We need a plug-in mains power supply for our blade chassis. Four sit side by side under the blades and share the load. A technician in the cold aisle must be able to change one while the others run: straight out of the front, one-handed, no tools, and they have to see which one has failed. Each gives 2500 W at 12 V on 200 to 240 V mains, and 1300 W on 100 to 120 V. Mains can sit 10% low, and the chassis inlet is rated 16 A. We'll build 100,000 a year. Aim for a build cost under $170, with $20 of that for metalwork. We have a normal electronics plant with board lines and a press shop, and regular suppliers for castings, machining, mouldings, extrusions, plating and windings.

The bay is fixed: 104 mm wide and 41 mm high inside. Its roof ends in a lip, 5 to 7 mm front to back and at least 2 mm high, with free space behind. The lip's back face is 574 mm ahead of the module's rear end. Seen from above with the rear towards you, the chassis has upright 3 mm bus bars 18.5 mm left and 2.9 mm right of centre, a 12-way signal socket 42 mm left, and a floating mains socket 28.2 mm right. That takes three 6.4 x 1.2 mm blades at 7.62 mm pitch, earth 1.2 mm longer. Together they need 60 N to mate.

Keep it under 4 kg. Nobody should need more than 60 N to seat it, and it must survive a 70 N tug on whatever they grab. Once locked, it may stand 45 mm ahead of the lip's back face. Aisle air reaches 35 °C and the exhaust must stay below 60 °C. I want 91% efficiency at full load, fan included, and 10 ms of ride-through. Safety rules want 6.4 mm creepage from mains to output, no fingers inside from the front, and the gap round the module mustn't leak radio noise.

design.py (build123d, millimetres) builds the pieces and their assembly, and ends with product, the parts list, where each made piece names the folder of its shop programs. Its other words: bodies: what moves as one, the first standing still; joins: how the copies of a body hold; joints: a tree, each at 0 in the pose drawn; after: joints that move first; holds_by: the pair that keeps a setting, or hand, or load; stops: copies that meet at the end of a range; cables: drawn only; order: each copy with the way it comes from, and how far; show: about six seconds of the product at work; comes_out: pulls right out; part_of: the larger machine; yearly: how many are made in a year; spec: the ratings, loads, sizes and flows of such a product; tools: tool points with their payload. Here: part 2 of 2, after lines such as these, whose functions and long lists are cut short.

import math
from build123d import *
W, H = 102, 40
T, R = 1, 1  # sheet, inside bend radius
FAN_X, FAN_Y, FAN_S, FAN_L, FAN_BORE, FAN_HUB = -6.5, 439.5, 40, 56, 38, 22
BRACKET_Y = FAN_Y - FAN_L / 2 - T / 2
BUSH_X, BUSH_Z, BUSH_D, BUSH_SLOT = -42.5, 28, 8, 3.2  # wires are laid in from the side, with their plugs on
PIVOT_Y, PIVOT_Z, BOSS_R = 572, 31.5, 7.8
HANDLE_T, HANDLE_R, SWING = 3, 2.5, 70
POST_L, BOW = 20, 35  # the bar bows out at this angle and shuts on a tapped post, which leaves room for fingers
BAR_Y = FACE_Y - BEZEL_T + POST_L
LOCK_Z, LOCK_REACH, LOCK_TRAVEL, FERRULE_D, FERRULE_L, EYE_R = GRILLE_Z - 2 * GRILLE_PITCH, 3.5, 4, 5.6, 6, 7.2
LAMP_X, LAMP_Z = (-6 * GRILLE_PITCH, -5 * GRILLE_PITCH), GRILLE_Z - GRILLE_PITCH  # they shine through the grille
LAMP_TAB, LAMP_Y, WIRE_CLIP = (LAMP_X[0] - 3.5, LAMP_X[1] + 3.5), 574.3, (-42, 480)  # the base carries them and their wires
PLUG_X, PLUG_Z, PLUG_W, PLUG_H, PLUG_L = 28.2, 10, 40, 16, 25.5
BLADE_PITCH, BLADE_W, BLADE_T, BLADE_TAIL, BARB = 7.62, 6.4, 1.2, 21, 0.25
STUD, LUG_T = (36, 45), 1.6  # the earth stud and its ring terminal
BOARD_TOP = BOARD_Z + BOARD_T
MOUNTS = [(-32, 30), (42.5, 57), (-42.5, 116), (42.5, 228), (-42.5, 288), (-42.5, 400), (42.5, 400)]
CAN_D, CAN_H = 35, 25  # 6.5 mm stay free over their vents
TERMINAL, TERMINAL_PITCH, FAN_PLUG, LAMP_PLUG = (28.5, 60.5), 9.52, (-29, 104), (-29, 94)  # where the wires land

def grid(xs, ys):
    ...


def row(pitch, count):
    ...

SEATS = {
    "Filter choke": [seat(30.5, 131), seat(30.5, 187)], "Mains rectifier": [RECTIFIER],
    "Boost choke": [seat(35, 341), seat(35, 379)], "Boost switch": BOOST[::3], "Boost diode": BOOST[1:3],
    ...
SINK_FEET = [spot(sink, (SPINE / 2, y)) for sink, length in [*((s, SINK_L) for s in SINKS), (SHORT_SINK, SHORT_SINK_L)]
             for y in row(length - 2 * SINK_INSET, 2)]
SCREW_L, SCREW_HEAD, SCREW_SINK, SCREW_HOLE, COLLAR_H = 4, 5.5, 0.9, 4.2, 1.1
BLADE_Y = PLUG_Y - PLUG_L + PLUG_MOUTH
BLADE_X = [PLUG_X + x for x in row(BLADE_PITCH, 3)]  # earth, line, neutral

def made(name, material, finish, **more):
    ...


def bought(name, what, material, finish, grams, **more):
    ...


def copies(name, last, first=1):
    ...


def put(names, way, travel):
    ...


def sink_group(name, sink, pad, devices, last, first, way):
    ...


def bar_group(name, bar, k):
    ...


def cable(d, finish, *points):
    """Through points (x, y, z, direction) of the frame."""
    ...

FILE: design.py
def loom(d, finish, start, shift, plug):
    """From the front compartment through the bush, along the left wall and over the parts, to a plug on the main board."""
    way = [(BUSH_X, BRACKET_Y, BUSH_Z), (-45, 392, 35.5), (-45, 250, 35.5), (-25, 208, 36), (-25, 122, 36)]
    return cable(d, finish, *start, *[(x + shift[0], y, z + shift[1], REAR) for x, y, z in way], (*plug, BOARD_TOP, BELOW))


ABOVE, BELOW, FRONT, REAR, LEFT, RIGHT = [0, 0, 1], [0, 0, -1], [0, 1, 0], [0, -1, 0], [-1, 0, 0], [1, 0, 0]

STEEL, ZINC, BLACK, TAPE = "galvanised steel DX51D", "zinc steel", "black plastic", "#d8b030 plastic"
FAN_NAME = "counter-rotating fan 40 x 56 12 V 30 W 35 CFM 1600 Pa"
CLIP_NAME, SIGNAL_NAME = "bus bar clip for a 3 mm bar, 220 A, with a screw tail", "blind-mate signal plug, 12 ways"
WIRE_Y = BLADE_Y + BLADE_TAIL - 1
ON_BOARD = [c for name, places in SEATS.items() for c in copies(name, len(places))]
HEAVY = [c for c in ON_BOARD if any(word in c for word in ("choke", "transformer", "capacitor"))]  # bedded in compound as well

product = {
    "name": "Blade chassis AC power supply, 2500 W", "yearly": 100000, "part_of": "blade server chassis",
    "pieces": {
        **made("Base", STEEL, ZINC), **made("Cover", STEEL, ZINC), **made("Bezel", STEEL, ZINC), **made("Fan bracket", STEEL, ZINC),
        **made("Handle", "structural steel S355", "#26323c paint"), **made("Pivot rivet", "cold-heading steel C10C", ZINC, set=True),
        **made("Top strip", "stainless spring steel 301", "stainless steel", flexible=True),
        **made("Side strip", "stainless spring steel 301", "stainless steel", flexible=True),
        **made("Edge pad", "PET", "#e6e0dc plastic"), **made("Floor liner", "PC V0", BLACK), **made("Top liner", "PC V0", BLACK),
        **made("Plug housing", "PBT-GF30 V0", BLACK), **made("Earth blade", "brass C260", "gold"), **made("Mains blade", "brass C260", "gold"),
        **made("Main board", "FR4", "green"), **made("Control card", "FR4", "green"), **made("Boost card", "FR4", "green"),
        **made("Filter shield", "steel DC01", "tin"),
        **made("Heat sink", "aluminium 6063-T6", "aluminium"), **made("Rectifier sink", "aluminium 6063-T6", "aluminium"),
        **made("Thermal pad", "silicone", "grey rubber"), **made("Bar liner", "PC V0", BLACK),
        **made("Return bar", "copper", "tin"), **made("Plus bar", "copper", "tin"), **made("Output bar", "copper", "tin"),
        **bought("Case screw", "countersunk screw M3x4, undercut head, cross recess, locking patch", "steel", "nickel", 0.35,
                 threads=[{"male": True, "d": 3, "pitch": 0.5, "from": [0, 0, -SCREW_SINK], "to": [0, 0, -SCREW_L]}]),
        **bought("Screw ferrule", "captive panel screw M3, press-in", "steel", "nickel", 2),
        **bought("Thumb screw", "captive panel screw M3, press-in", "steel", "nickel", 4,
                 threads=[{"male": True, "d": 3, "pitch": 0.5, "from": [0, 0, -HANDLE_T], "to": [0, 0, -HANDLE_T - LOCK_REACH]}]),
        # the flush heads of the post, the standoffs and the stud are left off
        "Lock nut": {"bought": f"STANDOFF M3x{POST_L}"}, "Standoff": {"bought": "STANDOFF M3x5"}, "Earth stud": {"bought": "STUD M4x8"},
        "Earth nut": {"bought": "ISO4032 M4"}, "Board screw": {"bought": "ISO7045 M3x6"}, "Sink screw": {"bought": "ISO7045 M3x8"},
        "Device screw": {"bought": "ISO7045 M3x12"},  # these three kinds go in with thread locker
        "Clip screw": {"bought": "ISO7045 M4x8"}, "Clip nut": {"bought": "CLINCH M4"},
        **bought("Device washer", "conical spring washer M3, DIN 6796", "spring steel", ZINC, 0.15),
        **bought("Clip washer", "conical spring washer M4, DIN 6796", "spring steel", ZINC, 0.4),
        "Plug screw": {"bought": "TAPPING 2.9x9.5"},
        **bought("Fan screw", "pan head screw M3x60, DIN 7985, locking patch", "steel", ZINC, 3,
                 threads=[{"male": True, "d": 3, "pitch": 0.5, "from": [0, 0, 0], "to": [0, 0, -60]}]), "Fan nut": {"bought": "ISO4032 M3"},
        "Power lamp": {"bought": "LED 3", "finish": "green plastic"}, "Fault lamp": {"bought": "LED 3", "finish": "orange plastic"},
        **bought("Toothed washer", "toothed lock washer M4, DIN 6797", "spring steel", ZINC, 0.1),
        **bought("Earth lug", "bare ring terminal 2.5 mm2, M4", "copper, tinned", "tin", 1.2),
        **bought("Cable bush", "slit rubber grommet for an 8 mm hole, 8 x 5, 1 mm panel", "rubber", "black rubber", 0.5),
        **bought("Wire clip", "self-adhesive wire clip 10 x 14", "PA6", BLACK, 0.4),
        **bought("Fan frame", FAN_NAME, "pbt, glass-filled", BLACK, 60), **bought("Front rotor", FAN_NAME, "pbt, glass-filled", BLACK, 22),
        **bought("Rear rotor", FAN_NAME, "pbt, glass-filled", BLACK, 22),
        **bought("Card header", "pin header 2x16, 2.54 mm pitch, angled", "brass in PBT", BLACK, 2.7),
        **bought("Boost header", "pin header 2x7, 2.54 mm pitch, angled", "brass in PBT", BLACK, 1.2),
        **bought("Mains rectifier", "bridge rectifier GBJ 600 V 35 A, loss 22 W", "epoxy", BLACK, 7),
        **bought("Boost switch", "MOSFET TO-247 650 V 45 mOhm, loss 8 W", "epoxy", BLACK, 6),
        **bought("Boost diode", "SiC diode TO-247 with two leads, 650 V 20 A, loss 5 W", "epoxy", BLACK, 6),
        **bought("Bridge switch", "MOSFET TO-247 650 V 65 mOhm, loss 5 W", "epoxy", BLACK, 6),
        **bought("Output rectifier", "MOSFET TO-247 40 V 1 mOhm, loss 9 W", "epoxy", BLACK, 6),
        **bought("Filter choke", "common-mode choke 2 x 1.5 mH 16 A, loss 3 W", "copper on ferrite", "copper", 45),
        **bought("Boost choke", "powder-core choke 250 uH 9 A, loss 6 W", "copper on powder iron", "copper", 75),
        **bought("Bulk capacitor", f"snap-in capacitor 390 uF 450 V, {CAN_D} x {CAN_H}", "aluminium, sleeved", "#4a2a22 plastic", 38),
        **bought("Resonant choke", "litz choke 12 uH 9 A, loss 4 W", "ferrite", TAPE, 30),
        **bought("Main transformer", "ferrite transformer 16:1+1, 104 A, 150 kHz, loss 11 W", "ferrite", TAPE, 105),
        **bought("Standby transformer", "flyback transformer, 12 V 2 A and 15 V bias, loss 1 W", "ferrite", TAPE, 14),
        **bought("Gate transformer", "gate drive transformer 1:1:1", "ferrite", BLACK, 6),
        **bought("Current transformer", "current transformer 1:100, 20 A, reinforced insulation", "ferrite", BLACK, 3),
        **bought("Clip housing", CLIP_NAME, "PBT V0", BLACK, 4), **bought("Clip contact", CLIP_NAME, "copper alloy", "gold", 16),
        **bought("Signal plug", SIGNAL_NAME, "PBT V0", BLACK, 3), **bought("Signal wafer", SIGNAL_NAME, "copper alloy", "gold", 0.5)},
    "bodies": {"frame": ["Base-1"], "handle": ["Handle-1", "Screw ferrule-1"], "thumb screw": ["Thumb screw-1"],
               "front rotor": ["Front rotor-1"], "rear rotor": ["Rear rotor-1"]},
    "joins": [
        # standoffs, stud, post, clip nuts and ferrule are self-clinched: the sheet flows into their grooves
        *[[c, "Base-1", "press"] for c in copies("Standoff", len(MOUNTS)) + ["Earth stud-1"]],
        *[[c, "Cover-1", "snap"] for c in ("Base-1", "Top strip-1", "Side strip-1", "Side strip-2")],
        ["Edge pad-1", "Cover-1", "glue"], ["Top liner-1", "Cover-1", "glue"], ["Floor liner-1", "Base-1", "glue"], ["Bar liner-1", "Plus bar-1", "glue"],
        *[[c, "Bezel-1", "stake"] for c in copies("Pivot rivet", 2)],
        ["Lock nut-1", "Bezel-1", "press"], *[[c, "Base-1", "glue"] for c in ("Power lamp-1", "Fault lamp-1", "Wire clip-1")],
        ["Screw ferrule-1", "Handle-1", "press"], ["Cable bush-1", "Fan bracket-1", "snap"],
        *[[c, "Plug housing-1", "press"] for c in ("Earth blade-1", "Mains blade-1", "Mains blade-2")],  # their barbs hold them
        *[[c, "Main board-1", "solder"] for c in ON_BOARD], ["Card header-1", "Control card-1", "solder"], ["Boost header-1", "Boost card-1", "solder"],
        *[[c, "Main board-1", "glue"] for c in HEAVY],  # the beads of compound are left off
        *[[f"Clip housing-{k}", f"Clip contact-{k}", "press"] for k in (1, 2)],  # a clip comes with its housing pressed on
        ["Clip nut-1", "Return bar-1", "press"], ["Clip nut-2", "Output bar-1", "press"]],

    "joints": [
        {"name": "lock", "type": "screw", "on": "handle", "moves": "thumb screw", "at": [0, BAR_Y, LOCK_Z], "axis": FRONT,
         "pitch": 0.5, "range": [0, LOCK_TRAVEL * 720], "comes_out": True},  # it leaves the bezel's post, but stays captive in its ferrule
        {"name": "handle", "type": "hinge", "on": "frame", "moves": "handle", "at": [0, PIVOT_Y, PIVOT_Z], "axis": RIGHT,
         "range": [0, SWING], "after": {"lock": LOCK_TRAVEL * 720}, "holds_by": "hand"},  # when shut, the thumb screw holds it
        *[{"name": name, "type": "hinge", "on": "frame", "moves": name, "at": [FAN_X, FAN_Y, H / 2], "axis": FRONT}
          for name in ("front rotor", "rear rotor")]],
    "stops": [{"joint": "handle", "at": 0, "between": ["Screw ferrule-1", "Lock nut-1"]}, {"joint": "handle", "at": SWING, "between": ["Handle-1", "Cover-1"]}],
    "cables": [
        # the wires are soldered to the blades and sleeved on the bench, and end in the board's screw terminal; the sleeves are left off
        cable(2.6, "green plastic", (BLADE_X[0], WIRE_Y, PLUG_Z, FRONT), (14, 43, 7, BELOW), (STUD[0] - 12, STUD[1], T + 2.1, RIGHT)),
        *[cable(2.6, colour, (x, WIRE_Y, PLUG_Z, FRONT), (TERMINAL[0] + pole, TERMINAL[1] - 7, BOARD_TOP + 5, FRONT), (TERMINAL[0] + pole, TERMINAL[1], BOARD_TOP + 5, FRONT))
          for x, pole, colour in zip(BLADE_X[1:], row(TERMINAL_PITCH, 2), ("brown plastic", "blue plastic"))],
        # the fan's four cores are one cord; fan and lamp wires have plugs, and a reinforced sleeve over the mains side
        loom(2.6, BLACK, [(FAN_X - FAN_S / 2, FAN_Y, BUSH_Z, LEFT)], (-1.1, 0), FAN_PLUG),
        *[loom(1, colour, [(x, LAMP_Y - T - 5, LAMP_Z, REAR), (WIRE_CLIP[0] + lane, WIRE_CLIP[1], T + 2.5, REAR)], shift, (LAMP_PLUG[0] + pin, LAMP_PLUG[1]))
          for colour, x, lane, shift, pin in zip(["red plastic", BLACK] * 2, [lamp + lead for lamp in LAMP_X for lead in (-1, 1)],
                                                      row(1.1, 4), grid([0.8, 1.8], row(1.1, 2)), row(2, 4))]],

    "order": [
        {"put": ["Base-1"]}, put(copies("Standoff", len(MOUNTS)) + ["Earth stud-1"], BELOW, 12),
        {"group": "plug", "steps": [{"put": ["Plug housing-1"]}, put(["Earth blade-1", "Mains blade-1", "Mains blade-2"], REAR, 35)]},
        put(["@plug"], REAR, 40), put(copies("Plug screw", 2), FRONT, 12),
        *[put([c], ABOVE, 45) for c in ("Earth lug-1", "Toothed washer-1", "Earth nut-1", "Floor liner-1", "Wire clip-1")], put(["Power lamp-1", "Fault lamp-1"], REAR, 10),
        sink_group("boost", "Heat sink-1", ["Thermal pad-1"], copies("Boost switch", 2) + copies("Boost diode", 2), 4, 1, 1),
        sink_group("bridge", "Heat sink-2", ["Thermal pad-2"], copies("Bridge switch", 4), 8, 5, -1),
        sink_group("output", "Heat sink-3", ["Thermal pad-3"], copies("Output rectifier", 4), 12, 9, 1),
        sink_group("rectifier", "Rectifier sink-1", [], ["Mains rectifier-1"], 13, 13, -1),
        {"group": "card", "steps": [{"put": ["Control card-1"]}, put(["Card header-1"], RIGHT, 10)]},
        {"group": "boost card", "steps": [{"put": ["Boost card-1"]}, put(["Boost header-1"], RIGHT, 10)]},
        {"group": "plus bar", "steps": [{"put": ["Plus bar-1"]}, put(["Bar liner-1"], LEFT, 10)]},
        bar_group("return bar", "Return bar-1", 1), bar_group("output bar", "Output bar-1", 2),
        {"group": "board", "steps": [
            {"put": ["Main board-1"]},
            put(HEAVY, ABOVE, 40),
            *[put([f"@{name}"], ABOVE, 40) for name in ("return bar", "plus bar", "output bar", "boost", "bridge", "output", "rectifier", "card", "boost card")],
            put(copies("Sink screw", len(SINK_FEET)), BELOW, 12), put(["Filter shield-1"], ABOVE, 40),
            put(["Signal plug-1", "Signal wafer-1"], ABOVE, 40)]},
        put(["@board"], ABOVE, 45), put(copies("Board screw", len(MOUNTS)), ABOVE, 40),
        {"group": "fan", "steps": [{"put": ["Fan bracket-1"]}, put(["Cable bush-1"], FRONT, 10),
                                   put(["Fan frame-1", "Front rotor-1", "Rear rotor-1"], FRONT, 20), put(copies("Fan screw", 2), REAR, 65),
                                   put(copies("Fan nut", 2), FRONT, 10)]},
        put(["@fan"], ABOVE, 45),
        {"group": "front", "steps": [
            {"put": ["Bezel-1"]}, put(["Lock nut-1"], REAR, 35), put(["Handle-1"], FRONT, 25),
            put(["Pivot rivet-1"], LEFT, 10), put(["Pivot rivet-2"], RIGHT, 10),
            put(["Screw ferrule-1", "Thumb screw-1"], FRONT, 12)]},  # pressed in with the handle raised over an anvil
        {"group": "lid", "steps": [{"put": ["Cover-1"]}, put(["Top liner-1"], BELOW, 45), put(["Edge pad-1", "Top strip-1"], ABOVE, 10),
                                   put(["Side strip-1"], LEFT, 10), put(["Side strip-2"], RIGHT, 10)]},
        put(["@lid"], ABOVE, 45), put(["@front"], FRONT, 40), put(copies("Case screw", 10), ABOVE, 10),
        put(["Case screw-11"], LEFT, 10), put(["Case screw-12"], RIGHT, 10), put(copies("Case screw", 16, 13), BELOW, 10)],
    "show": [{"move": {"lock": LOCK_TRAVEL * 720}, "seconds": 0.8}, {"move": {"handle": SWING}, "seconds": 1}, {"move": {"handle": 0}, "seconds": 1},
             {"move": {"lock": 0}, "seconds": 0.8}, {"light": True, "seconds": 0.4},
             {"move": {"front rotor": 2160, "rear rotor": -2160}, "seconds": 2, "steady": True}],
    "spec": {"size": [610, W, 43.5], "grams": 3200, "volts": 230, "watts": 2500,
             "mates": [["Fan frame-1", "fan 40"]],
             "swap": {"pull": FRONT, "grip": "Handle-1", "release": "handle", "tools": False, "undo": ["Thumb screw-1"]},
             "air": {"in": FRONT, "watts": 210, "rise": 20, "inlet": 35},
             "amps": {"Return bar-1": 208, "Plus bar-1": 208, "Output bar-1": 208, "Mains blade-1": 15},
             "loads": [{"joint": "handle", "newtons": 70}]}}  # a firm hand, through a lever of about 3 to 1
